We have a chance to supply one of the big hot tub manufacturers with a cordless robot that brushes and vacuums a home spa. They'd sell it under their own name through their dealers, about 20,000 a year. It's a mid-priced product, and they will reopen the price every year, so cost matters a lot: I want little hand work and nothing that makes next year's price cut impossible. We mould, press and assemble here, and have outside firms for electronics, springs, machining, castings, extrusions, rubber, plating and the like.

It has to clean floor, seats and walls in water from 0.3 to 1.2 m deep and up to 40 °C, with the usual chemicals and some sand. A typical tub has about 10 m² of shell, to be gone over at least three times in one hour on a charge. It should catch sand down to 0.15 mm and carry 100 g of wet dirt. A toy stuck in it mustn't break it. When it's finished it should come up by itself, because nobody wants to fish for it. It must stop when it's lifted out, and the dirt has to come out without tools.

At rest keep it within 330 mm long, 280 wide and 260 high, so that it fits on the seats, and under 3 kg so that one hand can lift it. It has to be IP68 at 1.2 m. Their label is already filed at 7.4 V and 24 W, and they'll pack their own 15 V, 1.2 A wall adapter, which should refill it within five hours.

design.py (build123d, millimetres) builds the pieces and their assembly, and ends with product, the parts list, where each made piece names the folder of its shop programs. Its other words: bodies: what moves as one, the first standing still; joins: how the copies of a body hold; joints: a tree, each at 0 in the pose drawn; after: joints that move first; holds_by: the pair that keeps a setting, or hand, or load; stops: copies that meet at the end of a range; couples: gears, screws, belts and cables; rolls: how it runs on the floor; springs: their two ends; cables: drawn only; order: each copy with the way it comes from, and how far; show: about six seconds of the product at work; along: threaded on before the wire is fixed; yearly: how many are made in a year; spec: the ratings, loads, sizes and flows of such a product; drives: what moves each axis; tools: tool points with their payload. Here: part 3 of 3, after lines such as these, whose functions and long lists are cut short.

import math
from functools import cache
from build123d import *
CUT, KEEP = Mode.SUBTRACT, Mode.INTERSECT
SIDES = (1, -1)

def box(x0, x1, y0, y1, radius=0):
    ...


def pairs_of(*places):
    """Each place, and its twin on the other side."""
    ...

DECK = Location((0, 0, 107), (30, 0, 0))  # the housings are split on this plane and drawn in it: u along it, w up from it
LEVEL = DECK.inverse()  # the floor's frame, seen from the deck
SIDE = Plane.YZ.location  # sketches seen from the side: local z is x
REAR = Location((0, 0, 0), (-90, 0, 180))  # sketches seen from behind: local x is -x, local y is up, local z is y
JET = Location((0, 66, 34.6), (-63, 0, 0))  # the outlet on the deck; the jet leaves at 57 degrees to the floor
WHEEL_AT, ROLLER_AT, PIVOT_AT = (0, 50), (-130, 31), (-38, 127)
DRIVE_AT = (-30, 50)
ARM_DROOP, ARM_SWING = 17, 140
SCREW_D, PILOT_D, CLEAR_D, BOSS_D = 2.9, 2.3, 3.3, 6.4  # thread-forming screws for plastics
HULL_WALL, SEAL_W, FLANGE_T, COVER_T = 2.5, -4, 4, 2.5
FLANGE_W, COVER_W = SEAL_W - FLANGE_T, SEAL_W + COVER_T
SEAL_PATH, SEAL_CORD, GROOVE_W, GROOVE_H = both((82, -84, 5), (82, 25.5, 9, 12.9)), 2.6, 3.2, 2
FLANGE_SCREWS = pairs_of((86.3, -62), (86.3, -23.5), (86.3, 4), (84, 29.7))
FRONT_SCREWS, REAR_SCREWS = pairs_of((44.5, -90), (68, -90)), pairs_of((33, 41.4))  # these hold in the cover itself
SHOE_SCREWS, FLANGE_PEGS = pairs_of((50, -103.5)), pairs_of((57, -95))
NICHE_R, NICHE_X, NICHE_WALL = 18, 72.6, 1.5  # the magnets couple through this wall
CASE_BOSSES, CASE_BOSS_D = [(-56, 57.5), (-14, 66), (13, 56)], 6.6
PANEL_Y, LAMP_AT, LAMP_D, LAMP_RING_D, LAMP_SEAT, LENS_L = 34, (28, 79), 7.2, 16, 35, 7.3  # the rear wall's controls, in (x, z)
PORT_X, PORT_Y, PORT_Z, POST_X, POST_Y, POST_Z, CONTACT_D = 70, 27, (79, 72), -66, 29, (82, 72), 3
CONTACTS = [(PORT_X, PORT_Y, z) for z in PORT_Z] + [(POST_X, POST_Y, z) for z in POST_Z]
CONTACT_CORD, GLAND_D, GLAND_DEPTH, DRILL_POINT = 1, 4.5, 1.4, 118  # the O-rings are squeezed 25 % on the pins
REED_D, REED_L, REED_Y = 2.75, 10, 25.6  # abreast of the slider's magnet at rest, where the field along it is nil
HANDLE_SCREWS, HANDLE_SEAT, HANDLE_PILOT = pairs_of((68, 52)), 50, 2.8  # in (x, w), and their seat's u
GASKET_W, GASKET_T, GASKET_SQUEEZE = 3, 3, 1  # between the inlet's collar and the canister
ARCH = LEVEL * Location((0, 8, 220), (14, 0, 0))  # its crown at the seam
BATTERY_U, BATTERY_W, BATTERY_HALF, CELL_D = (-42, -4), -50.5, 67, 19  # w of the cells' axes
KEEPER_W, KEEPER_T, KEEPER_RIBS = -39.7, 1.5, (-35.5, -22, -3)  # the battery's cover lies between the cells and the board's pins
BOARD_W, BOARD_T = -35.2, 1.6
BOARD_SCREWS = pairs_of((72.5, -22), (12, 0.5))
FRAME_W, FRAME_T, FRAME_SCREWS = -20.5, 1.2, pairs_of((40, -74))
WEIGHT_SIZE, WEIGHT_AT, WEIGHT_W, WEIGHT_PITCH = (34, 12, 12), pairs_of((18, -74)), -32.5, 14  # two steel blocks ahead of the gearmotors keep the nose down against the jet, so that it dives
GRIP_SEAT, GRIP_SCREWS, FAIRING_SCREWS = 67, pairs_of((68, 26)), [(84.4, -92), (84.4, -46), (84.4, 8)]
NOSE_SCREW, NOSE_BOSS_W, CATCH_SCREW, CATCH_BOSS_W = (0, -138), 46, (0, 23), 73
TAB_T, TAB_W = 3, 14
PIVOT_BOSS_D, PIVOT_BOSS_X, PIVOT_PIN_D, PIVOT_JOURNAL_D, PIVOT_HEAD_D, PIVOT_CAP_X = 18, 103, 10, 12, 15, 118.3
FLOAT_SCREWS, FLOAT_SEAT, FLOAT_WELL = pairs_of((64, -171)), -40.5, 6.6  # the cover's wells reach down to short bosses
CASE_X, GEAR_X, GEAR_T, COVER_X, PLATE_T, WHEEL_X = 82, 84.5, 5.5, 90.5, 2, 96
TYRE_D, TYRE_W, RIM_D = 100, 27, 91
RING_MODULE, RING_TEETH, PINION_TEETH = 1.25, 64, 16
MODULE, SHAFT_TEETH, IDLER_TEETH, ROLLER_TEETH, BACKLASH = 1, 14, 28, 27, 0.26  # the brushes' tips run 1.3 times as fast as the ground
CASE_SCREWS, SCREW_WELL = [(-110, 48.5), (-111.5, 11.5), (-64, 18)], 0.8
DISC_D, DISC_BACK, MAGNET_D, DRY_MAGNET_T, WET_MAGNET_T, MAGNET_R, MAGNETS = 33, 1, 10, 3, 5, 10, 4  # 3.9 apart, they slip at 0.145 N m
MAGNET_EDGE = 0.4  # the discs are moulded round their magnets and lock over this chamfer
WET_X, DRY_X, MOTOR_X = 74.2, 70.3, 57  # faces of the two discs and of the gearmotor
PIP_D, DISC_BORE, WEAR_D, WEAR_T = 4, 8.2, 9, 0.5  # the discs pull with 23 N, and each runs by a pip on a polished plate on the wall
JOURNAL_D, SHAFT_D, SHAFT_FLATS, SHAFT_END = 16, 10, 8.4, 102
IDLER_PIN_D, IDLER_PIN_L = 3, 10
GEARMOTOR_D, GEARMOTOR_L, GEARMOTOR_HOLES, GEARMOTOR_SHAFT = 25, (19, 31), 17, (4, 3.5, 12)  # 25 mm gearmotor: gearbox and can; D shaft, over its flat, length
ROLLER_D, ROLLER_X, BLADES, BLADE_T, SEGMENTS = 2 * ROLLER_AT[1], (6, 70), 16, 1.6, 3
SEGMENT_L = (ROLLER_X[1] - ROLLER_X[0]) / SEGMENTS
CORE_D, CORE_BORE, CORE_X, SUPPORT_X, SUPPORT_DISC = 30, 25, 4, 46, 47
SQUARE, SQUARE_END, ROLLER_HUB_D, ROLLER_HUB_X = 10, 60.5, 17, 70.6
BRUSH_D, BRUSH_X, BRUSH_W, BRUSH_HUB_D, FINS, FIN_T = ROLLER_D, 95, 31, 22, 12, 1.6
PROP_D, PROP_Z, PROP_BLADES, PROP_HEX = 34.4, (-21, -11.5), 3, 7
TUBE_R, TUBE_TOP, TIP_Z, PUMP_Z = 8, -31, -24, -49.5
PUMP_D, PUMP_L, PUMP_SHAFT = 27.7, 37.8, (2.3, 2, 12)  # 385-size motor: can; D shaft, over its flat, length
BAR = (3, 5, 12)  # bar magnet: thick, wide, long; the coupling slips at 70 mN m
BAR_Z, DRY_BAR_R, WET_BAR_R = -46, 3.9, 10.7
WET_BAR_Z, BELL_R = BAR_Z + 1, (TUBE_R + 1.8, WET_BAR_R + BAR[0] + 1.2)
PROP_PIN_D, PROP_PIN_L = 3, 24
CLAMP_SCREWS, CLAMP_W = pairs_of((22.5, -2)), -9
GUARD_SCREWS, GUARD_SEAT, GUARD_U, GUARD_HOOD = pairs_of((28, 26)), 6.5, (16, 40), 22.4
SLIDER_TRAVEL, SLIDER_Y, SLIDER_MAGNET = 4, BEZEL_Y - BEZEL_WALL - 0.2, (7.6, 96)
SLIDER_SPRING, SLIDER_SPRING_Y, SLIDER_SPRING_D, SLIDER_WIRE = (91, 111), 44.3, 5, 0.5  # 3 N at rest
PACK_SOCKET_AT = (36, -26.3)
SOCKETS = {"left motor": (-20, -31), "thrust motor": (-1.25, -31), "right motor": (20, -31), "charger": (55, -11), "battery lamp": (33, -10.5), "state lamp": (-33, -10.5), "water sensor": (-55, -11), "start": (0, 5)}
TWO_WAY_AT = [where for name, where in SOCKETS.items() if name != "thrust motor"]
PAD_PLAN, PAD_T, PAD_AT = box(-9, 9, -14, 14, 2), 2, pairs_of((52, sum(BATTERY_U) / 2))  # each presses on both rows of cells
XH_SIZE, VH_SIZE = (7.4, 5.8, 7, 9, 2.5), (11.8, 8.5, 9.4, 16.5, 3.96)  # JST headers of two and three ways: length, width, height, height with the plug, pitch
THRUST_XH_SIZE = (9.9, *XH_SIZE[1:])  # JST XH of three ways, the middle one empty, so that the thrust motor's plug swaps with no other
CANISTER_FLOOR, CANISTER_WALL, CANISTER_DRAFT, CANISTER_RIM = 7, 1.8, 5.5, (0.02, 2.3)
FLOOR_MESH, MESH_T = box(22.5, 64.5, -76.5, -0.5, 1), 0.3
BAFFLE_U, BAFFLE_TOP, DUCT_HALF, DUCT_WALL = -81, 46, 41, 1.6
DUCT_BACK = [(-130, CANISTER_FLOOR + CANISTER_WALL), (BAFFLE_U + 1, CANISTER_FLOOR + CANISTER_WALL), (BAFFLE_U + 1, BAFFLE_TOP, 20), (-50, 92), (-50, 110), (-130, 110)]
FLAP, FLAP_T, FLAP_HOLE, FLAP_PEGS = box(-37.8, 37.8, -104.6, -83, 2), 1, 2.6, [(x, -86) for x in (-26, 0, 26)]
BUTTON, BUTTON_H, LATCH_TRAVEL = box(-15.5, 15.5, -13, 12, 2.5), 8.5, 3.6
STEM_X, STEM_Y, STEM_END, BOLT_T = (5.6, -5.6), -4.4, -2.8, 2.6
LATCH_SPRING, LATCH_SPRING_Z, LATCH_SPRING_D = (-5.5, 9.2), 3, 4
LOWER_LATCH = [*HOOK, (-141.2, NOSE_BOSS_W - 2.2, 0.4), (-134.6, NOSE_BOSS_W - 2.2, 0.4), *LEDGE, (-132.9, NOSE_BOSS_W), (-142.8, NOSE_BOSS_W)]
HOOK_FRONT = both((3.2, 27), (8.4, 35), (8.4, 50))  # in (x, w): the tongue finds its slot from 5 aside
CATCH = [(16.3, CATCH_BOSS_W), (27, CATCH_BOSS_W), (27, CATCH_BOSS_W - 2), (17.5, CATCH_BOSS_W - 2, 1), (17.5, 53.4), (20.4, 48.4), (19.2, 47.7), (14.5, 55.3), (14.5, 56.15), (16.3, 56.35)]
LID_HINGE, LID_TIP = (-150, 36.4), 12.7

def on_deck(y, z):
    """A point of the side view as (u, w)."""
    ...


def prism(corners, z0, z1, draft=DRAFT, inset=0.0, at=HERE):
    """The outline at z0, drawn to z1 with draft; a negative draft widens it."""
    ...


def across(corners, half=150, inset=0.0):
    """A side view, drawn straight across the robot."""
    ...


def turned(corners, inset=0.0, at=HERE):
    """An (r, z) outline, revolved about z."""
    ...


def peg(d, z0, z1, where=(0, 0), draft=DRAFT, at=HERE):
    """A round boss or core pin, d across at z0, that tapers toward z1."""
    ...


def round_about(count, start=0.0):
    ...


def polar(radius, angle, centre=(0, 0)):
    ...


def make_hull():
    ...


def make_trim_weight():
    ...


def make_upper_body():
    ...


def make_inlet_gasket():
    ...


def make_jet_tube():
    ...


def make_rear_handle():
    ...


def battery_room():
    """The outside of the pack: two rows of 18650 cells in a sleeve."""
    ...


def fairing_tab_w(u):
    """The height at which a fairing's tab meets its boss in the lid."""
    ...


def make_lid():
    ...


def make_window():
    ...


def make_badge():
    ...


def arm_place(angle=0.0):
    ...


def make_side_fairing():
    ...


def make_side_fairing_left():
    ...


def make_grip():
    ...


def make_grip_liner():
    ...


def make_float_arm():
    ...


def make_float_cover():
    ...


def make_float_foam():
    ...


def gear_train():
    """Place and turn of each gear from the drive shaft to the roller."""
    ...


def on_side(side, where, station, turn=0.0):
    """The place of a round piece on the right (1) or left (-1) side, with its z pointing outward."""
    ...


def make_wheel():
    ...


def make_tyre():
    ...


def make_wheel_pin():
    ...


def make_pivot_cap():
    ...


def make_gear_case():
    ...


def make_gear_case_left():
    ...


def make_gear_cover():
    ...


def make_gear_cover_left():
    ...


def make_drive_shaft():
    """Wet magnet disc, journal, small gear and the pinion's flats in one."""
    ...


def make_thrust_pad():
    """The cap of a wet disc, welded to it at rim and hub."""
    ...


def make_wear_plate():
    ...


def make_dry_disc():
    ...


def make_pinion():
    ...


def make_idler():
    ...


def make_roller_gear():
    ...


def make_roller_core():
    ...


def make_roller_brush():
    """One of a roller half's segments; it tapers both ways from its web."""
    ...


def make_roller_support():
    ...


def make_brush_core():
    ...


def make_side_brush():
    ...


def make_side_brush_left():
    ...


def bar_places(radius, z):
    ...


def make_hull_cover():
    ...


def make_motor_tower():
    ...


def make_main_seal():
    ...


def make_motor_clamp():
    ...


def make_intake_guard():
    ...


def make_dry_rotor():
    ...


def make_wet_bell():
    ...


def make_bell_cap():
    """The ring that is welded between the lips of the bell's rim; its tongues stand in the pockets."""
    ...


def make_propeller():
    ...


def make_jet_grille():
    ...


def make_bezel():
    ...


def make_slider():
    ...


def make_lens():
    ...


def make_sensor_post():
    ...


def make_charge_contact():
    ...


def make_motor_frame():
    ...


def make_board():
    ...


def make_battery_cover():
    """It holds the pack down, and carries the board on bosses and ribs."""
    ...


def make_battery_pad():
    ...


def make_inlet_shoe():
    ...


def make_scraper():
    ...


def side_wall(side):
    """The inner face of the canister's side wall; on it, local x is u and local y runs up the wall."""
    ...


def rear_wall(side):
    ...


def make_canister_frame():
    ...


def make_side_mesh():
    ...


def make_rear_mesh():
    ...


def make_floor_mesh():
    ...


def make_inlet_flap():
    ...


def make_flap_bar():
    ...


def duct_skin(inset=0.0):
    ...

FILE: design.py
@cache
def make_inlet_duct():
    with BuildPart() as duct:
        add(duct_skin())
        add(duct_skin(DUCT_WALL), mode=CUT)
        add(across(DUCT_BACK), mode=KEEP)
    return duct.part


@cache
def make_latch_button():
    with BuildPart() as button:
        add(prism(BUTTON, 0.1, BUTTON_H, 8))
        add(across([(-16, -1), (16, -1), (16, BUTTON_H), (-6, BUTTON_H, 4), (-16, 4)]), mode=KEEP)
        add(prism(BUTTON, 0, BUTTON_H - 1.8, 8, 1.7) & across([(-16, -1), (LATCH_SPRING[1], -1), (LATCH_SPRING[1] - 0.06, BUTTON_H), (-2, BUTTON_H), (-16, 2.4)]), mode=CUT)
        add([peg(4.8, STEM_END, BUTTON_H - 1, (x, STEM_Y), -0.5) for x in STEM_X])
        add([peg(1.8, STEM_END, BUTTON_H - 2, (x, STEM_Y), 0.6) for x in STEM_X], mode=CUT)
        add(across([(-16, 3.3), (-7.5, 7.1), (-7.3, 12), (-16, 12)], 11), mode=CUT)  # the thumb's hollow
    return button.part


@cache
def make_latch_bolt():
    with BuildPart() as bolt:
        add(across([(STEM_Y - 3.2, 0), (2.8, 0), (2.8, -0.6), (0.4, -BOLT_T), (STEM_Y - 3.2, -BOLT_T)], 9))
        with Locations(*((x, STEM_Y) for x in STEM_X)):
            Cylinder(1.25, 3 * BOLT_T, mode=CUT)
    return bolt.part


def small_clip(side_view, screw, front_view=None):
    with BuildPart() as clip:
        add([prism(side_view, 0, side * 8, 0.55, -0.04, SIDE) for side in SIDES])
        if front_view:
            add(prism(front_view, -170, 0, 0, at=REAR), mode=KEEP)
        add(peg(CLEAR_D, 40, 80, screw, 0), mode=CUT)
    return clip.part


@cache
def make_lower_latch():
    return small_clip(LOWER_LATCH, NOSE_SCREW, HOOK_FRONT)


@cache
def make_canister_catch():
    return small_clip(CATCH, CATCH_SCREW)


# Bought pieces
@cache
def make_screw(d, length):
    """Pan head with a cross recess; the shank points down from the head's underside."""
    r, head, point = d * 0.95, d * 0.83, d * 0.8
    with BuildPart() as screw:
        add(turned([(0, -length), (d / 10, -length), (d / 2, point - length), (d / 2, 0), (r, 0), (r, head, head / 2), (0, head)]))
        add([turn * prism(box(-0.5 * d, 0.5 * d, -0.11 * d, 0.11 * d), head, head * 0.4, 0) for turn in round_about(4)[:2]], mode=CUT)
    return screw.part


@cache
def make_machine_screw():
    with BuildPart() as screw:
        add(turned([(0, -5), (1.15, -5), (1.5, -4.65), (1.5, 0), (2.8, 0), (2.8, 2.4, 1.3), (0, 2.4)]))
        add([turn * prism(box(-1.5, 1.5, -0.33, 0.33), 2.4, 1, 0) for turn in round_about(4)[:2]], mode=CUT)
    return screw.part


@cache
def make_round(d, length, bore=0.0, edge=0.0):
    """A pin, disc magnet or washer, or the room of a coil spring."""
    with BuildPart() as piece:
        with BuildSketch():
            Circle(d / 2)
            if bore:
                Circle(bore / 2, mode=CUT)
        extrude(amount=length)
        if edge:
            chamfer(piece.edges().filter_by(GeomType.CIRCLE), edge)
    return piece.part


@cache
def make_slider_spring():
    return make_round(SLIDER_SPRING_D, SLIDER_SPRING[1] - SLIDER_SPRING[0], SLIDER_SPRING_D - 2 * SLIDER_WIRE)


@cache
def make_latch_spring():
    return make_round(LATCH_SPRING_D, LATCH_SPRING[1] - LATCH_SPRING[0], LATCH_SPRING_D - 0.8)


@cache
def make_o_ring():
    with BuildPart() as seal:
        Torus((CONTACT_D + CONTACT_CORD) / 2, CONTACT_CORD / 2)
    return seal.part


@cache
def make_bar_magnet():
    with BuildPart() as magnet:
        Box(*BAR, align=(Align.CENTER, Align.CENTER, Align.MIN))
        chamfer(magnet.edges().group_by(Axis.Z)[0], MAGNET_EDGE)
    return magnet.part


@cache
def make_lamp():
    with BuildPart() as lamp:
        add(turned([(0, 0), (2.9, 0), (2.9, 1), (2.5, 1), (2.5, 8.6, 2.45), (0, 8.6)]))
        add([prism(box(x - 0.25, x + 0.25, -0.25, 0.25), 0, -4, 0) for x in (1.25, -1.25)])
    return lamp.part


def motor_can(corners, tabs_z, tab_x, shaft_d):
    """A brushed motor's outside, with its two terminals and the bore of its shaft."""
    with BuildPart() as motor:
        add(turned(corners))
        add([prism(box(x - 0.2, x + 0.2, -1.3, 1.3), *tabs_z, 0) for x in (tab_x, -tab_x)])
        add(peg(shaft_d + 0.04, 5, -5, draft=0), mode=CUT)
    return motor.part


@cache
def make_gearmotor():
    r, gears, end = GEARMOTOR_D / 2, -GEARMOTOR_L[0], -sum(GEARMOTOR_L)
    with BuildPart() as motor:
        add(motor_can([(0, 2.5), (3.5, 2.5), (3.5, 0), (r, 0, 0.3), (r, gears), (r - 0.3, gears), (r - 0.3, end, 1), (3.2, end), (3.2, end - 1.5), (0, end - 1.5)], (end, end - 3), 8.5, GEARMOTOR_SHAFT[0]))
        add([peg(3, 0, -5, (s * GEARMOTOR_HOLES / 2, 0), 0) for s in SIDES], mode=CUT)
    return motor.part


@cache
def make_motor_shaft(shaft_size, shoulder):
    d, flat, length = shaft_size
    with BuildPart() as shaft:
        add(make_round(d, length + 4.9, edge=0.3).moved(Pos(0, 0, -4.9)))
        add(prism(box(-d, d, flat - d / 2, d), shoulder, length, 0), mode=CUT)
    return shaft.part


@cache
def make_thrust_motor():
    r = PUMP_D / 2
    return motor_can([(0, 2), (5, 2), (5, 0), (r, 0, 0.9), (r, -PUMP_L, 0.5), (5, -PUMP_L), (5, -PUMP_L - 2.5), (0, -PUMP_L - 2.5)], (-PUMP_L, -PUMP_L - 5), 9, PUMP_SHAFT[0])


@cache
def make_battery():
    with BuildPart() as pack:
        add(battery_room())
        for w in (BATTERY_W + CELL_D / 2, BATTERY_W - CELL_D / 2):  # the sleeve sinks in between the rows of cells
            add(peg(7, -80, 80, (sum(BATTERY_U) / 2, w + math.copysign(1.5, w - BATTERY_W)), 0, SIDE), mode=CUT)
    return pack.part


@cache
def make_socket(size):
    length, width, height, *_ = size
    with BuildPart() as socket:
        Box(length, width, height, align=(Align.CENTER, Align.CENTER, Align.MIN))
        add([prism(box(-length / 2, length / 2, -width / 2, width / 2), 1.5, height, 0, 0.8), prism(box(-0.8, 0.8, -width, 0), 3, height, 0)], mode=CUT)  # the slot keys the plug
    return socket.part


@cache
def make_plug(size):
    length, width, height, top, _ = size
    plan = box(-length / 2, length / 2, -width / 2, width / 2)
    with BuildPart() as plug:
        add([prism(plan, 1.5, height + 0.3, 0, 0.78), prism(plan, height + 0.3, top, 0, 0.4), prism(box(-0.6, 0.6, 0.1 - width / 2, 0), 3.2, height + 0.3, 0)])
    return plug.part


# Places of the copies
GEARS = gear_train()
WHEEL_RATIO = RING_TEETH / PINION_TEETH
FLIP = Rot(180, 0, 0)
OUTLET, TOP = DECK * JET, DECK * ARCH


def each_side(where, station, turn=0.0):
    return [on_side(side, where, station, turn) for side in SIDES]


def from_above(places, w):
    return [DECK * Pos(*where, w) for where in places]


def from_below(places, w):
    return [place * FLIP for place in from_above(places, w)]


def disc_magnets(station):
    return [disc * Pos(*polar(MAGNET_R, k * 360 / MAGNETS)) for disc in each_side(DRIVE_AT, station) for k in range(MAGNETS)]


def wear_places():
    """On the wet and the dry face of each niche's wall, which leans by its draft."""
    u, w = on_deck(*DRIVE_AT)
    faces = ((NICHE_X, 0), (NICHE_X - NICHE_WALL, -WEAR_T))
    return [DECK * Location((side * x, u, w), (0, side * 90.6, 0)) * Pos(0, 0, lift) for x, lift in faces for side in SIDES]


def motor_places():
    return each_side(DRIVE_AT, MOTOR_X, DECK.orientation.X)


def contact_places(contacts):
    return [REAR * Pos(-x, z, y) for x, y, z in contacts]


def lamp_places(y):
    return [REAR * Pos(-x, z, y) for x, z in pairs_of(LAMP_AT)]


if __name__ == "__main__":
    floor = CANISTER_FLOOR + CANISTER_WALL
    assembly = Compound(children=[
        DECK * make_hull(),  # Hull-1
        *[place * make_wear_plate() for place in wear_places()],  # Wear plate
        DECK * Pos(0, 0, SEAL_W - GROOVE_H + SEAL_CORD / 2 - 0.3) * make_main_seal(),  # Main seal-1
        DECK * make_hull_cover(),  # Hull cover-1
        DECK * make_upper_body(),  # Upper body-1
        DECK * make_jet_tube(),  # Jet tube-1
        DECK * Pos(0, 0, CANISTER_FLOOR - GASKET_T + GASKET_SQUEEZE) * make_inlet_gasket(),  # Inlet gasket-1
        *[place * make_screw(SCREW_D, 13) for place in from_below(FLANGE_SCREWS + REAR_SCREWS + FRONT_SCREWS, FLANGE_W)],  # Flange screw
        DECK * make_inlet_shoe(),  # Inlet shoe-1
        *[place * make_screw(SCREW_D, 16) for place in from_below(SHOE_SCREWS, FLANGE_W - 2.2)],  # Shoe screw
        DECK * make_scraper(),  # Scraper-1
        DECK * make_rear_handle(),  # Rear handle-1
        *[DECK * REAR * Pos(*where, HANDLE_SEAT + 2.2) * make_screw(3.5, 13) for where in HANDLE_SCREWS],  # Handle screw
        # rear wall
        REAR * make_bezel(),  # Bezel-1
        REAR * make_slider(),  # Slider-1
        REAR * Pos(-SLIDER_MAGNET[0], SLIDER_MAGNET[1], PANEL_Y + 1.1) * make_round(6, 3, edge=0.15),  # Slider magnet-1
        Pos(0, SLIDER_SPRING_Y, SLIDER_SPRING[0]) * make_slider_spring(),  # Slider spring-1
        *[place * make_lens() for place in lamp_places(LAMP_SEAT)],  # Lens
        *[place * make_lamp() for place in lamp_places(LAMP_SEAT - LENS_L - 1)],  # Lamp
        *[place * make_charge_contact() for place in contact_places(CONTACTS[:2])],  # Charge contact
        *[place * make_sensor_post() for place in contact_places(CONTACTS[2:])],  # Sensor post
        *[place * Pos(0, 0, CONTACT_CORD / 2 - GLAND_DEPTH) * make_o_ring() for place in contact_places(CONTACTS)],  # Contact seal
        Pos(SLIDER_MAGNET[0], REED_Y, SLIDER_MAGNET[1] - REED_L / 2) * make_round(REED_D, REED_L, edge=0.2),  # Reed sensor-1
        # battery and board
        DECK * make_battery(),  # Battery-1
        *[place * make_battery_pad() for place in from_above(PAD_AT, KEEPER_W - PAD_T)],  # Battery pad
        DECK * make_battery_cover(),  # Battery cover-1
        DECK * Pos(0, 0, BOARD_W) * make_board(),  # Board-1
        *[place * make_screw(SCREW_D, 13) for place in from_above(BOARD_SCREWS, BOARD_W + BOARD_T)],  # Board screw
        *[place * make_socket(XH_SIZE) for place in from_above(TWO_WAY_AT, BOARD_W + BOARD_T)],  # Socket
        *[place * make_plug(XH_SIZE) for place in from_above(TWO_WAY_AT, BOARD_W + BOARD_T)],  # Plug
        DECK * Pos(*SOCKETS["thrust motor"], BOARD_W + BOARD_T) * make_socket(THRUST_XH_SIZE),  # Thrust socket-1
        DECK * Pos(*SOCKETS["thrust motor"], BOARD_W + BOARD_T) * make_plug(THRUST_XH_SIZE),  # Thrust plug-1
        DECK * Pos(*PACK_SOCKET_AT, BOARD_W + BOARD_T) * make_socket(VH_SIZE),  # Pack socket-1
        DECK * Pos(*PACK_SOCKET_AT, BOARD_W + BOARD_T) * make_plug(VH_SIZE),  # Pack plug-1
        *[place * make_trim_weight() for place in from_above(WEIGHT_AT, WEIGHT_W)],  # Trim weight
        # drives, dry side
        DECK * make_motor_frame(),  # Motor frame-1
        *[place * make_screw(SCREW_D, 9.5) for place in from_above(FRAME_SCREWS, FRAME_W + FRAME_T)],  # Frame screw
        *[place * make_gearmotor() for place in motor_places()],  # Gearmotor
        *[place * make_motor_shaft(GEARMOTOR_SHAFT, 3.5) for place in each_side(DRIVE_AT, MOTOR_X)],  # Gearmotor shaft
        *[place * Pos(s * GEARMOTOR_HOLES / 2, 0, FRAME_T) * make_machine_screw() for place in motor_places() for s in SIDES],  # Motor screw
        *[place * make_dry_disc() for place in each_side(DRIVE_AT, DRY_X)],  # Dry disc
        *[place * make_round(MAGNET_D, DRY_MAGNET_T, edge=MAGNET_EDGE) for place in disc_magnets(DRY_X - DRY_MAGNET_T)],  # Dry magnet
        # drives, wet side
        *[place * make_drive_shaft() for place in each_side(DRIVE_AT, WET_X)],  # Drive shaft
        *[place * make_round(MAGNET_D, WET_MAGNET_T, edge=MAGNET_EDGE) for place in disc_magnets(WET_X)],  # Wet magnet
        *[place * make_thrust_pad() for place in each_side(DRIVE_AT, WET_X)],  # Thrust pad
        Location() * make_gear_case(),  # Right gear case-1
        Location() * make_gear_case_left(),  # Left gear case-1
        Location() * make_gear_cover(),  # Right gear cover-1
        Location() * make_gear_cover_left(),  # Left gear cover-1
        *[on_side(side, where, COVER_X + PLATE_T - SCREW_WELL) * make_screw(SCREW_D, 9.5) for side in SIDES for where in CASE_SCREWS],  # Cover screw
        *[on_side(side, where, COVER_X + PLATE_T) * make_screw(SCREW_D, 9.5) for side in SIDES for where in CASE_BOSSES],  # Case screw
        *[on_side(side, where, COVER_X + 1 - IDLER_PIN_L) * make_round(IDLER_PIN_D, IDLER_PIN_L, edge=0.3) for side in SIDES for where, _ in GEARS[1:4]],  # Idler pin
        *[on_side(side, where, GEAR_X, turn) * make_idler() for side in SIDES for where, turn in GEARS[1:4]],  # Idler
        *[place * make_pinion() for place in each_side(DRIVE_AT, WHEEL_X)],  # Pinion
        *[place * make_screw(SCREW_D, 9.5) for place in each_side(DRIVE_AT, SHAFT_END + 2)],  # Pinion screw
        *[place * make_wheel() for place in each_side(WHEEL_AT, WHEEL_X)],  # Wheel
        *[place * make_tyre() for place in each_side(WHEEL_AT, WHEEL_X)],  # Tyre
        *[place * make_wheel_pin() for place in each_side(WHEEL_AT, WHEEL_X + TYRE_W - 2.8)],  # Wheel pin
        # brushes
        *[place * make_roller_gear() for place in each_side(ROLLER_AT, GEAR_X, GEARS[4][1])],  # Roller gear
        *[place * make_roller_core() for place in each_side(ROLLER_AT, CORE_X, GEARS[4][1])],  # Roller core
        *[place * Pos(0, 0, (k + 0.5) * SEGMENT_L) * make_roller_brush() for place in each_side(ROLLER_AT, ROLLER_X[0], GEARS[4][1]) for k in range(SEGMENTS)],  # Roller brush
        on_side(1, ROLLER_AT, 0) * make_roller_support(),  # Roller support-1
        *[place * make_brush_core() for place in each_side(ROLLER_AT, BRUSH_X, GEARS[4][1])],  # Brush core
        on_side(1, ROLLER_AT, BRUSH_X, GEARS[4][1]) * make_side_brush(),  # Right side brush-1
        on_side(-1, ROLLER_AT, BRUSH_X, GEARS[4][1]) * make_side_brush_left(),  # Left side brush-1
        *[place * make_screw(SCREW_D, 13) for place in each_side(ROLLER_AT, SQUARE_END + 2.5)],  # Brush screw
        # thrust
        DECK * make_motor_tower(),  # Motor tower-1
        OUTLET * Pos(0, 0, PUMP_Z) * make_thrust_motor(),  # Thrust motor-1
        OUTLET * Pos(0, 0, PUMP_Z) * make_motor_shaft(PUMP_SHAFT, 2.5),  # Thrust motor shaft-1
        OUTLET * make_dry_rotor(),  # Dry rotor-1
        *[OUTLET * place * make_bar_magnet() for place in bar_places(DRY_BAR_R, BAR_Z) + bar_places(WET_BAR_R, WET_BAR_Z)],  # Bar magnet
        DECK * make_motor_clamp(),  # Motor clamp-1
        *[place * make_screw(SCREW_D, 9.5) for place in from_below(CLAMP_SCREWS, CLAMP_W - 2.4)],  # Clamp screw
        OUTLET * Pos(0, 0, TUBE_TOP) * make_round(PROP_PIN_D, PROP_PIN_L, edge=0.3),  # Propeller pin-1
        OUTLET * Pos(0, 0, TIP_Z) * make_round(7, 0.5, 3.2),  # Thrust washer-1
        OUTLET * make_wet_bell(),  # Wet bell-1
        OUTLET * make_bell_cap(),  # Bell cap-1
        OUTLET * make_propeller(),  # Propeller-1
        OUTLET * make_jet_grille(),  # Jet grille-1
        DECK * make_intake_guard(),  # Intake guard-1
        *[place * make_screw(SCREW_D, 9.5) for place in from_above(GUARD_SCREWS, GUARD_SEAT + 2.2)],  # Guard screw
        # lid
        DECK * make_lid(),  # Lid-1
        DECK * make_window(),  # Window-1
        DECK * make_badge(),  # Badge-1

        DECK * make_side_fairing(),  # Right fairing-1
        DECK * make_side_fairing_left(),  # Left fairing-1
        *[DECK * Pos(x, u, fairing_tab_w(u) - TAB_T) * FLIP * make_screw(SCREW_D, 9.5) for x, u in pairs_of(*FAIRING_SCREWS)],  # Fairing screw
        DECK * make_grip(),  # Grip-1
        DECK * make_grip_liner(),  # Grip liner-1
        *[place * make_screw(SCREW_D, 13) for place in from_below(GRIP_SCREWS, GRIP_SEAT - 2.2)],  # Grip screw
        TOP * make_latch_button(),  # Latch button-1
        TOP * Pos(0, 0, STEM_END) * make_latch_bolt(),  # Latch bolt-1
        *[TOP * Pos(x, STEM_Y, STEM_END - BOLT_T) * FLIP * make_screw(2.2, 9.5) for x in STEM_X],  # Bolt screw
        TOP * Pos(0, LATCH_SPRING[0], LATCH_SPRING_Z) * Rot(-90, 0, 0) * make_latch_spring(),  # Latch spring-1
        DECK * make_lower_latch(),  # Lower latch-1
        DECK * make_canister_catch(),  # Canister catch-1
        *[place * make_screw(SCREW_D, 9.5) for place in from_below([NOSE_SCREW], NOSE_BOSS_W - 2.2) + from_below([CATCH_SCREW], CATCH_BOSS_W - 2)],  # Catch screw
        # canister
        DECK * make_canister_frame(),  # Canister frame-1
        *[DECK * side_wall(side) * make_side_mesh() for side in SIDES],  # Side mesh
        *[DECK * rear_wall(side) * make_rear_mesh() for side in SIDES],  # Rear mesh
        *[DECK * place * make_floor_mesh() for place in (Pos(0, 0, floor), Pos(0, 0, floor + MESH_T) * Rot(0, 180, 0))],  # Floor mesh
        DECK * Pos(0, 0, floor) * make_inlet_flap(),  # Inlet flap-1
        DECK * Pos(0, 0, floor + FLAP_T) * make_flap_bar(),  # Flap bar-1
        DECK * make_inlet_duct(),  # Inlet duct-1
        # float arm
        arm_place() * make_float_arm(),  # Float arm-1
        arm_place() * make_float_foam(),  # Float foam-1
        arm_place() * make_float_cover(),  # Float cover-1
        *[arm_place() * Pos(*where, FLOAT_SEAT + 2) * make_screw(SCREW_D, 9.5) for where in FLOAT_SCREWS],  # Float screw
        *[place * make_pivot_cap() for place in each_side(PIVOT_AT, PIVOT_CAP_X)],  # Pivot cap
    ])


def spot(frame, *point):
    return [round(c, 3) for c in (frame * Pos(*point)).position]


def way(frame, *direction, length=1.0):
    return [round(c, 5) for c in ((frame * Pos(*direction)).position - frame.position).normalized() * length]


def copies(name, *numbers):
    """The names of the copies from the first number to the last."""
    return [f"{name}-{n}" for n in range(numbers[0], numbers[-1] + 1)]


def made(name, material, finish, **more):
    return {"folder": name, "material": material, "finish": finish, **more}


def tapping(size):
    return {"bought": f"TAPPING {size}", "material": "stainless steel 316", "finish": "stainless steel"}


def put(names, direction=None, travel=60, **more):
    names = [names] if isinstance(names, str) else names
    return {"put": names, **({"from": direction, "travel": travel} if direction else {}), **more}


def group(name, *steps):
    return {"group": name, "steps": list(steps)}


def lead(d, colour, socket, pole, tip, heading, *via):
    """One wire from a terminal down into its plug; the points are (x, u, w)."""
    (x, u), (*_, top, pitch) = (PACK_SOCKET_AT, VH_SIZE) if socket == "battery" else (SOCKETS[socket], XH_SIZE)
    points = [Vector(point) for point in (tip, *via, (x + pole * pitch / 2, u, BOARD_W + BOARD_T + top))]
    ways = [heading, *((b - a).normalized() + (c - b).normalized() for a, b, c in zip(points, points[1:], points[2:])), (0, 0, -1)]
    return {"d": d, "finish": f"{colour} plastic", "through": [["hull", spot(DECK, *point), way(DECK, *direction)] for point, direction in zip(points, ways)]}


def leads():
    (u, w), inward = on_deck(*DRIVE_AT), way(LEVEL, 0, -1, 0)
    tail, tab = PUMP_Z - PUMP_L - 5, MOTOR_X - sum(GEARMOTOR_L) - 2
    wires = []
    for pole, d, colour in ((-2, 1.6, "red"), (0, 1.6, "black"), (2, 1.1, "yellow")):  # plus, minus and thermistor rise through the board's notch
        x = PACK_SOCKET_AT[0] + pole * VH_SIZE[-1] / 2
        wires.append(lead(d, colour, "battery", pole, (x, -36.4, -41.8), (0, 0, 1), (x, -36.4, -22), (x, -39, -10.5), (x, -33.5, -6), (x, -27.5, -8.5)))
    for pole, colour in ((-1, "red"), (1, "black")):
        loop = [(pole * x, *rest) for x, *rest in ((14, -30, -11), (27, -46, -11), (28, -62, -12), (17, -72, -12), (6, -62, -12), (3, -48, -13))]
        loop.append((SOCKETS["thrust motor"][0] + pole * THRUST_XH_SIZE[-1], -36, -15.5))
        wires.append(lead(1.4, colour, "thrust motor", 2 * pole, spot(JET, pole * 9, 0, tail), way(JET, 0, 0, -1), *loop))  # 125 long: it is plugged in with the cover held up
        for hand, _, side in HANDS:
            socket, far = f"{hand} motor", pole == side
            route = [(5, -52, -25.5), (7.5, -43.5, -22.5), (11, -39, -21.5), (18, -33.5, -19.5)] if far else [(5.5, -44.5, -28.5), (9, -37.5, -22.5), (15, -33, -19.5)]
            via = [(side * x, *rest) for x, *rest in route]
            wires.append(lead(1.1, colour, socket, pole, (side * tab, u + (-8.5 if far else 8.5), w + 1.3), (0, 0, 1), *via))
        for socket, side in (("battery lamp", 1), ("state lamp", -1)):
            via = [(side * x + pole * 1.25, *rest) for x, *rest in ((24, 0, -28), (24.5, -4, -23), (28, -6.5, -20), (31.5, -9.5, -21))]
            wires.append(lead(1.1, colour, socket, pole, (side * LAMP_AT[0] + pole * 1.25, *on_deck(LAMP_SEAT - LENS_L - 5, LAMP_AT[1])), inward, *via))
        for socket, (x, y, z) in (("charger", CONTACTS[pole > 0]), ("water sensor", CONTACTS[2 + (pole < 0)])):
            route = [(67.5, -6.5, -29.5), (66, -9, -21), (60, -10, -19.5)] if z < 75 else [(64, -2.5, -22), (61.5, -5, -19), (57, -8.5, -19)]
            via = [(math.copysign(aside, x), *rest) for aside, *rest in route]
            wires.append(lead(1.2, colour, socket, pole, (x, *on_deck(y - 9, z)), inward, *via))
        x, z = SLIDER_MAGNET[0] + pole * 0.45, SLIDER_MAGNET[1] + REED_L / 2
        wires.append(lead(0.6, colour, "start", pole, (x, *on_deck(REED_Y, z)), way(LEVEL, 0, 0, 1), (x - 0.5, 16.8, -13), (x - 2.5, 11, -15.5), (pole + 2, 6.2, -19.5)))
    return wires


UP, DOWN, ALONG, JET_WAY = way(DECK, 0, 0, 1), way(DECK, 0, 0, -1), way(DECK, 0, 1, 0), way(OUTLET, 0, 0, 1)
BACK, FRONT = [0, 1, 0], [0, -1, 0]
HANDS = [("right", 1, 1), ("left", 2, -1)]  # name, number of its copies, side
NAVY, YELLOW, GREY, LIGHT, BLACK = "#16264f plastic", "#e3e410 plastic", "#6d7073 plastic", "#b4b6b8 plastic", "#161616 plastic"


def segments(n):
    return copies("Roller brush", SEGMENTS * (n - 1) + 1, SEGMENTS * n)


def side_bodies(hand, n):
    magnets = (4 * n - 3, 4 * n)
    return {
        f"{hand} wheel": [f"Wheel-{n}", f"Tyre-{n}"],
        f"{hand} shaft": [f"Drive shaft-{n}", f"Pinion-{n}", f"Pinion screw-{n}", f"Thrust pad-{n}", *copies("Wet magnet", *magnets), f"Gearmotor shaft-{n}", f"Dry disc-{n}", *copies("Dry magnet", *magnets)],
        **{f"{hand} idler {k}": [f"Idler-{3 * n - 3 + k}"] for k in (1, 2, 3)},
        f"{hand} roller": [f"Roller gear-{n}", f"Roller core-{n}", *segments(n), f"Brush core-{n}", f"{hand.title()} side brush-1", f"Brush screw-{n}"],
    }


def side_joins(hand, n):
    magnets = (4 * n - 3, 4 * n)
    return [
        [f"Tyre-{n}", f"Wheel-{n}", "press"],
        [f"Wheel pin-{n}", f"{hand.title()} gear case-1", "snap"],
        [f"Thrust pad-{n}", f"Drive shaft-{n}", "weld"],
        *([f"Dry disc-{n}", magnet, "overmould"] for magnet in copies("Dry magnet", *magnets)),
        *([f"Drive shaft-{n}", magnet, "overmould"] for magnet in copies("Wet magnet", *magnets)),
        [f"Dry magnet-{4 * n}", f"Wet magnet-{4 * n}", "magnet"],
        *([pin, f"{hand.title()} gear case-1", "glue"] for pin in copies("Idler pin", 3 * n - 2, 3 * n)),
        *([segment, f"Roller core-{n}", "press"] for segment in segments(n)),
        [f"{hand.title()} side brush-1", f"Brush core-{n}", "press"],
        [f"Pivot cap-{n}", f"{hand.title()} fairing-1", "snap"],
    ]


def side_joints(hand, side):
    stations = [("wheel", WHEEL_AT, WHEEL_X + 10), ("shaft", DRIVE_AT, GEAR_X - 1), *((f"idler {k}", GEARS[k][0], GEAR_X + GEAR_T / 2) for k in (1, 2, 3)), ("roller", ROLLER_AT, CASE_X)]
    return [{"name": f"{hand} {name}", "type": "hinge", "on": "hull", "moves": f"{hand} {name}", "at": [side * x, *where], "axis": [1, 0, 0]} for name, where, x in stations]


def side_couples(hand, n):
    train = [("shaft", f"Drive shaft-{n}", SHAFT_TEETH), *((f"idler {k}", f"Idler-{3 * n - 3 + k}", IDLER_TEETH) for k in (1, 2, 3)), ("roller", f"Roller gear-{n}", ROLLER_TEETH)]
    ring_gear = {"follows": f"{hand} shaft", "drive": f"{hand} wheel", "ratio": WHEEL_RATIO, "between": [f"Pinion-{n}", f"Wheel-{n}"]}
    return [ring_gear] + [{"follows": f"{hand} {b[0]}", "drive": f"{hand} {a[0]}", "ratio": -a[2] / b[2], "between": [b[1], a[1]]} for a, b in zip(train, train[1:])]


def motor_steps(hand, n, side):
    out, inward = [side, 0, 0], [-side, 0, 0]
    return [
        put([f"Gearmotor-{n}", f"Gearmotor shaft-{n}"], DOWN),
        put(copies("Motor screw", 2 * n - 1, 2 * n), out, 20),
        group(f"{hand} dry disc", put(copies("Dry magnet", 4 * n - 3, 4 * n)), put(f"Dry disc-{n}", inward, 10)),
        put(f"@{hand} dry disc", out, 20),
    ]


def gear_arm_steps(hand, n, side):
    out, inward, three = [side, 0, 0], [-side, 0, 0], (3 * n - 2, 3 * n)
    return [
        group(
            f"{hand} gear arm",
            put(f"{hand.title()} gear case-1"),
            put(copies("Idler pin", *three), out, 20),
            group(f"{hand} drive shaft", put(copies("Wet magnet", 4 * n - 3, 4 * n)), put(f"Drive shaft-{n}", out, 10), put(f"Thrust pad-{n}", inward, 15)),
            put(f"@{hand} drive shaft", inward, 40),
            *(put(idler, out, 20) for idler in copies("Idler", *three)),
            put(f"Roller gear-{n}", out, 30),
            put(f"{hand.title()} gear cover-1", out, 40),
            put(copies("Cover screw", *three), out, 20),
            put(f"Pinion-{n}", out, 20),
            put(f"Pinion screw-{n}", out, 20),
        ),
        put(f"@{hand} gear arm", out, 50),
        put(copies("Case screw", *three), out, 30),
    ]


def running_gear_steps(hand, n, side):
    out = [side, 0, 0]
    return [
        group(f"{hand} side brush", put(f"Brush core-{n}"), put(f"{hand.title()} side brush-1", out, 40)),
        put(f"@{hand} side brush", out, 70),
        put(f"Brush screw-{n}", out, 80),
        group(f"{hand} wheel", put(f"Wheel-{n}"), put(f"Tyre-{n}", out, 40)),
        put(f"@{hand} wheel", out, 40),
        put(f"Wheel pin-{n}", out, 40),
    ]


XH, THRUST_XH, VH = "JST XH two-way connector, 3 A", "JST XH three-way connector, 3 A", "JST VH three-way connector, 10 A"
GEARMOTOR = "gear motor 25 mm, 7.4 V 112 rpm 0.1 N m, 0.45 A"
THRUST_MOTOR = "brushed DC motor 385, 7.4 V 5500 rpm 21 mN m, 2.4 A"
MESH = made("", "PP", "#d9dad8 plastic", flexible=True)

product = {
    "name": "Cordless spa cleaning robot",
    "yearly": 20000,
    "pieces": {
        "Hull": made("hull", "PBT-GF30", GREY),
        "Wear plate": made("wear_plate", "stainless steel 316", "stainless steel"),
        "Trim weight": made("trim_weight", "mild steel S235", "zinc steel"),
        "Motor tower": made("motor_tower", "PBT-GF30", GREY),
        "Jet tube": made("jet_tube", "ABS", GREY),
        "Main seal": made("main_seal", "rubber EPDM", "black rubber"),  # 50 Shore A
        "Hull cover": made("hull_cover", "PBT-GF30", GREY),
        "Upper body": made("upper_body", "ABS", GREY),
        "Inlet shoe": made("inlet_shoe", "ABS", "#3a3c3e plastic"),
        "Scraper": made("scraper", "TPE", "black rubber"),
        "Inlet gasket": made("inlet_gasket", "foam", "black foam"),  # closed cells
        "Rear handle": made("rear_handle", "ASA", YELLOW),
        "Bezel": made("bezel", "ABS", LIGHT),
        "Slider": made("slider", "ABS", NAVY),
        "Slider spring": made("slider_spring", "stainless steel 304", "stainless steel"),
        "Lens": made("lens", "PC", "clear"),
        "Charge contact": made("charge_contact", "stainless steel 316", "stainless steel"),
        "Sensor post": made("sensor_post", "stainless steel 316", "stainless steel"),
        "Battery pad": made("battery_pad", "foam", "black foam"),
        "Battery cover": made("battery_cover", "ABS", BLACK),
        "Board": made("board", "FR4", "green"),
        "Motor frame": made("motor_frame", "stainless steel 304", "stainless steel"),
        "Dry disc": made("dry_disc", "acetal (POM)", "white plastic"),
        "Drive shaft": made("drive_shaft", "acetal (POM)", "white plastic"),
        "Thrust pad": made("thrust_pad", "acetal (POM)", "white plastic"),
        "Right gear case": made("gear_case", "ABS", LIGHT),
        "Left gear case": made("gear_case_left", "ABS", LIGHT),
        "Right gear cover": made("gear_cover", "ABS", LIGHT),
        "Left gear cover": made("gear_cover_left", "ABS", LIGHT),
        "Idler": made("idler", "acetal (POM)", "white plastic"),
        "Pinion": made("pinion", "acetal (POM)", "white plastic"),
        "Wheel": made("wheel", "ABS", LIGHT),
        "Tyre": made("tyre", "TPE", "black rubber"),  # tyres and brushes are of 50 Shore A
        "Wheel pin": made("wheel_pin", "acetal (POM)", LIGHT),
        "Roller gear": made("roller_gear", "acetal (POM)", "white plastic"),
        "Roller core": made("roller_core", "ABS", BLACK),
        "Roller brush": made("roller_brush", "TPE", "black rubber"),
        "Roller support": made("roller_support", "acetal (POM)", BLACK),
        "Brush core": made("brush_core", "ABS", BLACK),
        "Right side brush": made("side_brush", "TPE", "black rubber"),
        "Left side brush": made("side_brush_left", "TPE", "black rubber"),
        "Dry rotor": made("dry_rotor", "PA6-GF30", BLACK),
        "Motor clamp": made("motor_clamp", "PBT-GF30", GREY),
        "Wet bell": made("wet_bell", "acetal (POM)", BLACK),
        "Bell cap": made("bell_cap", "acetal (POM)", BLACK),
        "Propeller": made("propeller", "PP", BLACK),
        "Jet grille": made("jet_grille", "ABS", LIGHT),
        "Intake guard": made("intake_guard", "ABS", GREY),
        "Lid": made("lid", "ASA", NAVY),
        "Window": made("window", "PC", "clear"),
        "Badge": made("badge", "ABS", "chrome"),
        "Right fairing": made("side_fairing", "ASA", NAVY),
        "Left fairing": made("side_fairing_left", "ASA", NAVY),
        "Grip": made("grip", "ASA", NAVY),
        "Grip liner": made("grip_liner", "ASA", NAVY),
        "Latch button": made("latch_button", "acetal (POM)", NAVY),
        "Latch bolt": made("latch_bolt", "acetal (POM)", BLACK),
        "Latch spring": made("latch_spring", "stainless steel 304", "stainless steel"),
        "Lower latch": made("lower_latch", "acetal (POM)", BLACK),
        "Canister catch": made("canister_catch", "acetal (POM)", BLACK),
        "Canister frame": made("canister_frame", "PP", BLACK),
        "Side mesh": {**MESH, "folder": "side_mesh"},
        "Rear mesh": {**MESH, "folder": "rear_mesh"},
        "Floor mesh": {**MESH, "folder": "floor_mesh"},
        "Inlet flap": made("inlet_flap", "silicone", "white rubber"),
        "Flap bar": made("flap_bar", "PP", "white plastic"),
        "Inlet duct": made("inlet_duct", "PP", "clear"),
        "Float arm": made("float_arm", "ASA", NAVY),
        "Float foam": made("float_foam", "foam", "white foam"),
        "Float cover": made("float_cover", "ASA", YELLOW),
        "Pivot cap": made("pivot_cap", "acetal (POM)", LIGHT),
        **{f"{name} screw": tapping("2.9x9.5") for name in ("Frame", "Cover", "Case", "Pinion", "Clamp", "Guard", "Fairing", "Catch", "Float")},
        **{f"{name} screw": tapping("2.9x13") for name in ("Flange", "Board", "Brush", "Grip")},
        "Shoe screw": tapping("2.9x16"),
        "Handle screw": tapping("3.5x13"),
        "Bolt screw": tapping("2.2x9.5"),
        "Motor screw": {"bought": "ISO7045 M3x5"},  # with a locking patch
        "Idler pin": {"bought": "ISO2338 3x10", "material": "stainless steel 316"},
        "Propeller pin": {"bought": "ISO2338 3x24", "material": "stainless steel 316"},
        "Thrust washer": {"bought": "ISO7089 M3", "material": "stainless steel 316", "finish": "stainless steel"},
        "Contact seal": {"bought": "ORING 3x1", "material": "rubber EPDM"},
        "Dry magnet": {"bought": "MAGNET 10x3"},  # N42; all magnets that are moulded in are magnetised afterwards, with alternating poles
        "Wet magnet": {"bought": "MAGNET 10x5"},
        "Slider magnet": {"bought": "MAGNET 6x3", "finish": BLACK},
        "Bar magnet": {"bought": "neodymium block magnet 12 x 5 x 3, N42, epoxy coated", "finish": BLACK, "grams": 1.35},
        "Reed sensor": {"bought": "reed sensor 2.75 x 10 with two leads, normally open, 0.5 A", "material": "PBT-GF30", "finish": BLACK, "grams": 0.3},
        "Lamp": {"bought": "LED 5"},  # of two colours, by polarity
        "Socket": {"bought": f"{XH}, header", "material": "PA6", "finish": "white plastic", "grams": 0.2},
        "Plug": {"bought": f"{XH}, plug", "material": "PA6", "finish": "white plastic", "grams": 0.2},
        "Thrust socket": {"bought": f"{THRUST_XH}, header", "material": "PA6", "finish": "white plastic", "grams": 0.3},
        "Thrust plug": {"bought": f"{THRUST_XH}, plug", "material": "PA6", "finish": "white plastic", "grams": 0.3},
        "Pack socket": {"bought": f"{VH}, header", "material": "PA6", "finish": "white plastic", "grams": 0.6},
        "Pack plug": {"bought": f"{VH}, plug", "material": "PA6", "finish": "white plastic", "grams": 0.7},
        "Battery": {"bought": "lithium-ion battery pack 7.4 V 6 Ah, 2S2P 18650, with protection board and thermistor", "finish": "#2f6fc0 plastic", "grams": 205},
        "Gearmotor": {"bought": GEARMOTOR, "finish": "zinc steel", "grams": 88, "threads": [{"male": False, "d": 3, "pitch": 0.5, "from": [s * GEARMOTOR_HOLES / 2, 0, 0], "to": [s * GEARMOTOR_HOLES / 2, 0, -5]} for s in SIDES]},
        "Gearmotor shaft": {"bought": GEARMOTOR, "finish": "steel", "grams": 2},
        "Thrust motor": {"bought": THRUST_MOTOR, "finish": "zinc steel", "grams": 74},
        "Thrust motor shaft": {"bought": THRUST_MOTOR, "finish": "steel", "grams": 0.55},
    },
    "bodies": {
        "hull": ["Hull-1"],
        **{name: body for hand, n, _ in HANDS for name, body in side_bodies(hand, n).items()},
        "roller support": ["Roller support-1"],
        "propeller": ["Propeller-1", "Wet bell-1", "Bell cap-1", "Dry rotor-1", "Thrust motor shaft-1", *copies("Bar magnet", 1, 8)],
        "slider": ["Slider-1", "Slider magnet-1"],
        "lid": [
            *(f"{name}-1" for name in ("Lid", "Window", "Badge", "Right fairing", "Left fairing", "Grip", "Grip liner", "Latch spring", "Lower latch", "Canister catch", "Canister frame", "Inlet flap", "Flap bar", "Inlet duct")),
            *(copy for name in ("Grip screw", "Catch screw", "Side mesh", "Rear mesh", "Floor mesh", "Pivot cap") for copy in copies(name, 1, 2)),
            *copies("Fairing screw", 1, 6),
        ],
        "latch": ["Latch button-1", "Latch bolt-1", *copies("Bolt screw", 1, 2)],
        "float arm": ["Float arm-1", "Float foam-1", "Float cover-1", *copies("Float screw", 1, 2)],
    },
    "joins": [
        *(join for hand, n, _ in HANDS for join in side_joins(hand, n)),
        *([copy, "Hull-1", "glue"] for copy in copies("Charge contact", 1, 2) + copies("Sensor post", 1, 2)),  # potted from inside
        ["Motor tower-1", "Hull cover-1", "weld"],
        ["Jet tube-1", "Upper body-1", "weld"],
        *([copy, "Hull-1", "glue"] for copy in copies("Wear plate", 1, 4)),
        *([copy, "Hull-1", "press"] for copy in copies("Trim weight", 1, 2)),  # the motor frame holds them down
        ["Inlet gasket-1", "Upper body-1", "glue"],
        ["Scraper-1", "Inlet shoe-1", "snap"],
        *([copy, "Hull-1", "glue"] for copy in ["Bezel-1", "Reed sensor-1", *copies("Lens", 1, 2)]),
        *([f"Lamp-{n}", f"Lens-{n}", "glue"] for n in (1, 2)),
        ["Slider magnet-1", "Slider-1", "glue"],
        *([copy, "Battery cover-1", "glue"] for copy in copies("Battery pad", 1, 2)),
        *([socket, "Board-1", "solder"] for socket in ["Pack socket-1", "Thrust socket-1", *copies("Socket", 1, len(TWO_WAY_AT))]),
        ["Pack plug-1", "Pack socket-1", "press"],  # the plugs hold by their own locks
        ["Thrust plug-1", "Thrust socket-1", "press"],
        *([f"Plug-{n}", f"Socket-{n}", "press"] for n in range(1, len(TWO_WAY_AT) + 1)),
        ["Dry rotor-1", "Thrust motor shaft-1", "press"],
        *([magnet, "Dry rotor-1", "glue"] for magnet in copies("Bar magnet", 1, 4)),
        *(["Wet bell-1", magnet, "overmould"] for magnet in copies("Bar magnet", 5, 8)),
        ["Bar magnet-1", "Bar magnet-5", "magnet"],
        ["Bell cap-1", "Wet bell-1", "weld"],
        ["Propeller-1", "Wet bell-1", "press"],
        *([copy, "Motor tower-1", "glue"] for copy in ("Propeller pin-1", "Thrust washer-1")),
        ["Jet grille-1", "Jet tube-1", "snap"],
        ["Window-1", "Lid-1", "weld"],
        ["Badge-1", "Lid-1", "glue"],
        ["Grip liner-1", "Grip-1", "weld"],
        *([copy, "Canister frame-1", "weld"] for name in ("Side mesh", "Rear mesh", "Floor mesh") for copy in copies(name, 1, 2)),
        *([copy, "Canister frame-1", "weld"] for copy in ("Inlet duct-1", "Flap bar-1")),
        ["Inlet flap-1", "Canister frame-1", "press"],
        ["Canister frame-1", "Canister catch-1", "snap"],
    ],
    "joints": [
        *(joint for hand, _, side in HANDS for joint in side_joints(hand, side)),
        {"name": "roller support", "type": "hinge", "on": "right roller", "moves": "roller support", "at": [20, *ROLLER_AT], "axis": [1, 0, 0]},
        {"name": "propeller", "type": "hinge", "on": "hull", "moves": "propeller", "at": spot(OUTLET, 0, 0, PROP_Z[0]), "axis": way(OUTLET, 0, 0, -1)},  # turning this way, the blades throw the water out
        {"name": "slider", "type": "slide", "on": "hull", "moves": "slider", "at": [0, SLIDER_Y, 111], "axis": [0, 0, -1], "range": [0, SLIDER_TRAVEL]},
        {"name": "lid", "type": "hinge", "on": "hull", "moves": "lid", "at": spot(DECK, 0, *LID_HINGE), "axis": [1, 0, 0], "range": [0, LID_TIP], "after": {"latch": LATCH_TRAVEL, "float arm": 90}},  # no hinge: it tips on its nose tab and then lifts off
        {"name": "latch", "type": "slide", "on": "lid", "moves": "latch", "at": spot(TOP, 0, STEM_Y, 0), "axis": way(TOP, 0, -1, 0), "range": [0, LATCH_TRAVEL]},
        {"name": "float arm", "type": "hinge", "on": "lid", "moves": "float arm", "at": [0, *PIVOT_AT], "axis": [-1, 0, 0], "range": [0, ARM_SWING], "holds_by": "load"},
    ],
    "stops": [
        {"joint": "lid", "at": LID_TIP, "between": ["Lower latch-1", "Upper body-1"]},  # from here its hook cams out of the slot
        *({"joint": "float arm", "at": at, "between": ["Float arm-1", "Right fairing-1"]} for at in (0, ARM_SWING)),
        *({"joint": "slider", "at": at, "between": ["Slider-1", "Bezel-1"]} for at in (0, SLIDER_TRAVEL)),
        *({"joint": "latch", "at": at, "between": ["Latch button-1", "Grip-1"]} for at in (0, LATCH_TRAVEL)),
    ],
    "couples": [couple for hand, n, _ in HANDS for couple in side_couples(hand, n)],
    "drives": [
        *({"joint": f"{hand} wheel", "by": [f"Gearmotor-{n}", f"Gearmotor shaft-{n}"], "rated": 0.35, "peak": 0.55, "speed": 168} for hand, n, _ in HANDS),  # the peak is where the magnets slip
        {"joint": "propeller", "by": ["Thrust motor-1", "Thrust motor shaft-1"], "rated": 0.021, "peak": 0.025, "speed": 33000},
    ],
    "springs": [
        {"copy": "Slider spring-1", "from": ["hull", [0, SLIDER_SPRING_Y, SLIDER_SPRING[0]]], "to": ["slider", [0, SLIDER_SPRING_Y, SLIDER_SPRING[1]]]},
        {"copy": "Latch spring-1", "from": ["lid", spot(TOP, 0, LATCH_SPRING[0], LATCH_SPRING_Z)], "to": ["latch", spot(TOP, 0, LATCH_SPRING[1], LATCH_SPRING_Z)]},
    ],
    "rolls": {"along": FRONT, "wheels": [["right wheel", "Tyre-1"], ["left wheel", "Tyre-2"]], "driven_by": "right wheel"},
    # Pack rail: 7.4 V (6.5 to 8.4) from the 6 Ah pack with its own protection, through a 5 A fuse; 3.3 A running, 4.4 A at the limits. Leads "battery": plus, minus and thermistor.
    #   Each gear motor: its own DRV8871 bridge, limited to 0.8 A; leads "left motor" and "right motor".
    #   Thrust motor: low-side MOSFET with flyback diode and shunt, pulsed down to 7.4 V on a full pack and cut off at 2.8 A; leads "thrust motor".
    # Charging rail: 15 V 1.2 A from the two contacts through a blocking diode, which keeps them dead in the water; a divider senses it; leads "charger".
    #   The LT3652 charges the pack with 1.8 A to 8.38 V, only from 0 to 40 C, and stops after 4.4 hours.
    # Logic rail: 3.3 V, 20 mA, from a regulator on the pack rail, for the controller and the tilt sensor on the board.
    #   Lamps: two outputs each; leads "battery lamp" and "state lamp". Water sensor: an analogue input; leads "water sensor".
    #   Start and stop: pushed down, the slider's magnet closes the reed sensor behind the wall; leads "start". Out of the water all three drives are cut.
    "cables": leads(),
    "order": [
        put("Hull-1"),
        *(put(f"Wear plate-{n + k}", [side * out, 0, 0], 15) for _, n, side in HANDS for k, out in ((0, 1), (2, -1))),
        put(copies("Contact seal", 1, 4), BACK, 30),
        put(copies("Charge contact", 1, 2) + copies("Sensor post", 1, 2) + copies("Lens", 1, 2), BACK, 40),
        put([*copies("Lamp", 1, 2), "Reed sensor-1"], path=[[0, -12, 0], way(DECK, 0, 0, 1, length=50)]),
        put("Battery-1", UP, 80),
        group("battery cover", put("Battery cover-1"), put(copies("Battery pad", 1, 2), DOWN, 10)),
        put("@battery cover", UP),
        group("board", put("Board-1"), put(["Pack socket-1", "Thrust socket-1", *copies("Socket", 1, len(TWO_WAY_AT))], UP, 10)),
        put("@board", UP),
        put(copies("Board screw", 1, 4), UP),
        put(copies("Trim weight", 1, 2), UP, 40),
        group("motors", put("Motor frame-1"), *(step for hand in HANDS for step in motor_steps(*hand))),
        put("@motors", UP),
        put(copies("Frame screw", 1, 2), UP, 40),
        put(["Pack plug-1", *copies("Plug", 1, len(TWO_WAY_AT))], UP, 40),
        put("Main seal-1", UP, 20),
        group(
            "cover",
            put("Hull cover-1"),
            put("Motor tower-1", UP, 20),
            group("thrust motor", put(["Thrust motor-1", "Thrust motor shaft-1"]), group("dry rotor", put("Dry rotor-1"), put(copies("Bar magnet", 1, 4), JET_WAY, 15)), put("@dry rotor", JET_WAY, 20)),
            put("@thrust motor", way(OUTLET, 0, 0, -1), 110),
            put("Motor clamp-1", DOWN, 30),
            put(copies("Clamp screw", 1, 2), DOWN, 20),
            put("Intake guard-1", UP),
            put(copies("Guard screw", 1, 2), UP, 20),
        ),
        put("Thrust plug-1", UP, 40),
        put("@cover", UP, 40),
        put(copies("Flange screw", len(FLANGE_SCREWS) + 1, len(FLANGE_SCREWS + REAR_SCREWS + FRONT_SCREWS)), DOWN, 80),
        group("upper body", put("Upper body-1"), put("Jet tube-1", ALONG, 30), put("Inlet gasket-1", UP)),
        put("@upper body", UP, 80),
        put(copies("Flange screw", 1, len(FLANGE_SCREWS)), DOWN, 80),
        put("Inlet shoe-1", DOWN, 40),
        put(copies("Shoe screw", 1, 2), DOWN),
        put("Scraper-1", DOWN, 20),
        put("Propeller pin-1", JET_WAY, 40),
        put("Thrust washer-1", JET_WAY, 40),
        group("propeller", put(copies("Bar magnet", 5, 8)), put("Wet bell-1", JET_WAY, 15), put("Bell cap-1", way(OUTLET, 0, 0, -1), 10), put("Propeller-1", JET_WAY, 15)),
        put("@propeller", JET_WAY),
        put("Jet grille-1", JET_WAY, 40),
        group("start switch", put("Bezel-1"), group("slider", put("Slider-1"), put("Slider magnet-1", FRONT, 10)), put("@slider", FRONT, 20), put("Slider spring-1", FRONT, 20)),
        put("@start switch", BACK, 30),
        *(step for hand in HANDS for step in gear_arm_steps(*hand)),
        group("roller", put("Roller support-1"), *(step for hand, n, side in HANDS for step in (group(f"{hand} roller", put(f"Roller core-{n}"), *(put(segment, [side, 0, 0], 70) for segment in segments(n))), put(f"@{hand} roller", [side, 0, 0], 50)))),
        put("@roller", way(DECK, 0, -1, 0), 80),
        *(step for hand in HANDS for step in running_gear_steps(*hand)),
        group(
            "lid",
            put("Lid-1"),
            put(["Window-1", "Badge-1"], UP, 40),
            group(
                "grip",
                put("Grip-1"),
                put("Latch spring-1", way(TOP, 0, 0, 1), 15),
                put("Latch button-1", way(TOP, 0, 0, 1), 20),
                put("Latch bolt-1", way(TOP, 0, 0, -1), 50),
                put(copies("Bolt screw", 1, 2), way(TOP, 0, 0, -1), 50),
                put("Grip liner-1", DOWN, 50),
            ),
            put("@grip", UP),
            put(copies("Grip screw", 1, 2), DOWN, 40),
            *(put(f"{hand.title()} fairing-1", DOWN, 100) for hand, _, _ in HANDS),
            put(copies("Fairing screw", 1, 6), DOWN),
            put("Canister catch-1", DOWN, 40),
            put("Catch screw-2", DOWN, 40),
            group(
                "canister",
                put("Canister frame-1"),
                put(copies("Floor mesh", 1, 2) + ["Inlet flap-1"], UP, 70),
                put("Flap bar-1", UP, 70),
                put(copies("Side mesh", 1, 2), UP, 70),
                put(copies("Rear mesh", 1, 2), UP, 70),
                put("Inlet duct-1", UP, 70),
            ),
            put("@canister", DOWN, 100),
            put("Lower latch-1", way(DECK, 0, -0.3, -1), 40),
            put("Catch screw-1", DOWN, 40),
            group("float arm", put("Float arm-1"), put("Float foam-1", way(arm_place(), 0, 0, 1), 80), put("Float cover-1", way(arm_place(), 0, 0, 1), 80), put(copies("Float screw", 1, 2), way(arm_place(), 0, 0, 1), 80)),
            put("@float arm", way(DECK, 0, -1, 0), 200),
            *(put(f"Pivot cap-{n}", [side, 0, 0], 30) for _, n, side in HANDS),
        ),
        put("@lid", path=[way(DECK, 0, 1, 0.2, length=3.2), way(DECK, 0, -0.2, 1, length=120)], turn={"at": spot(DECK, 0, *LID_HINGE), "axis": [1, 0, 0], "angle": LID_TIP - 0.7}),
        put("Rear handle-1", path=[way(TOP, 0, 1, 0, length=14), way(DECK, 0, 1, 0, length=60)]),
        put(copies("Handle screw", 1, 2), ALONG),
    ],
    "show": [
        {"move": {"slider": SLIDER_TRAVEL}, "seconds": 0.3},
        {"move": {"slider": 0}, "light": True, "seconds": 0.3},
        {"move": {"float arm": ARM_SWING, "propeller": 1080}, "seconds": 1.4},
        {"move": {"right wheel": 360, "left wheel": 360, "propeller": 3240}, "seconds": 2.2, "steady": True},
        {"move": {"right wheel": 90, "left wheel": 90, "propeller": 4680, "float arm": 0}, "seconds": 1.8},
    ],
    "tools": [{"on": "Canister frame-1", "at": spot(DECK, 0, -40, 20), "payload_kg": 0.1}],
    # Flooded, but for some 20 cm3 of air in its nose and crown, it displaces 2.52 litres; with its wires, and PBT-GF30 at 1.53 g/cm3,
    # it weighs 2.47 kg and just floats, nose down, so that the jet drives it under.
    # The jet, 1.2 litres a second, gives 1.3 N down and 0.9 N forward, and the nozzle sucks on the floor with about 1 N.
    # The tyres then carry 0.5 N and the brushes 1.4 N, all driven: a friction of 0.5 holds it against the jet.
    "spec": {"size": [255, 280, 230], "grams": 2500, "volts": 7.4, "watts": 24, "run_hours": 1, "ip": 68},
}
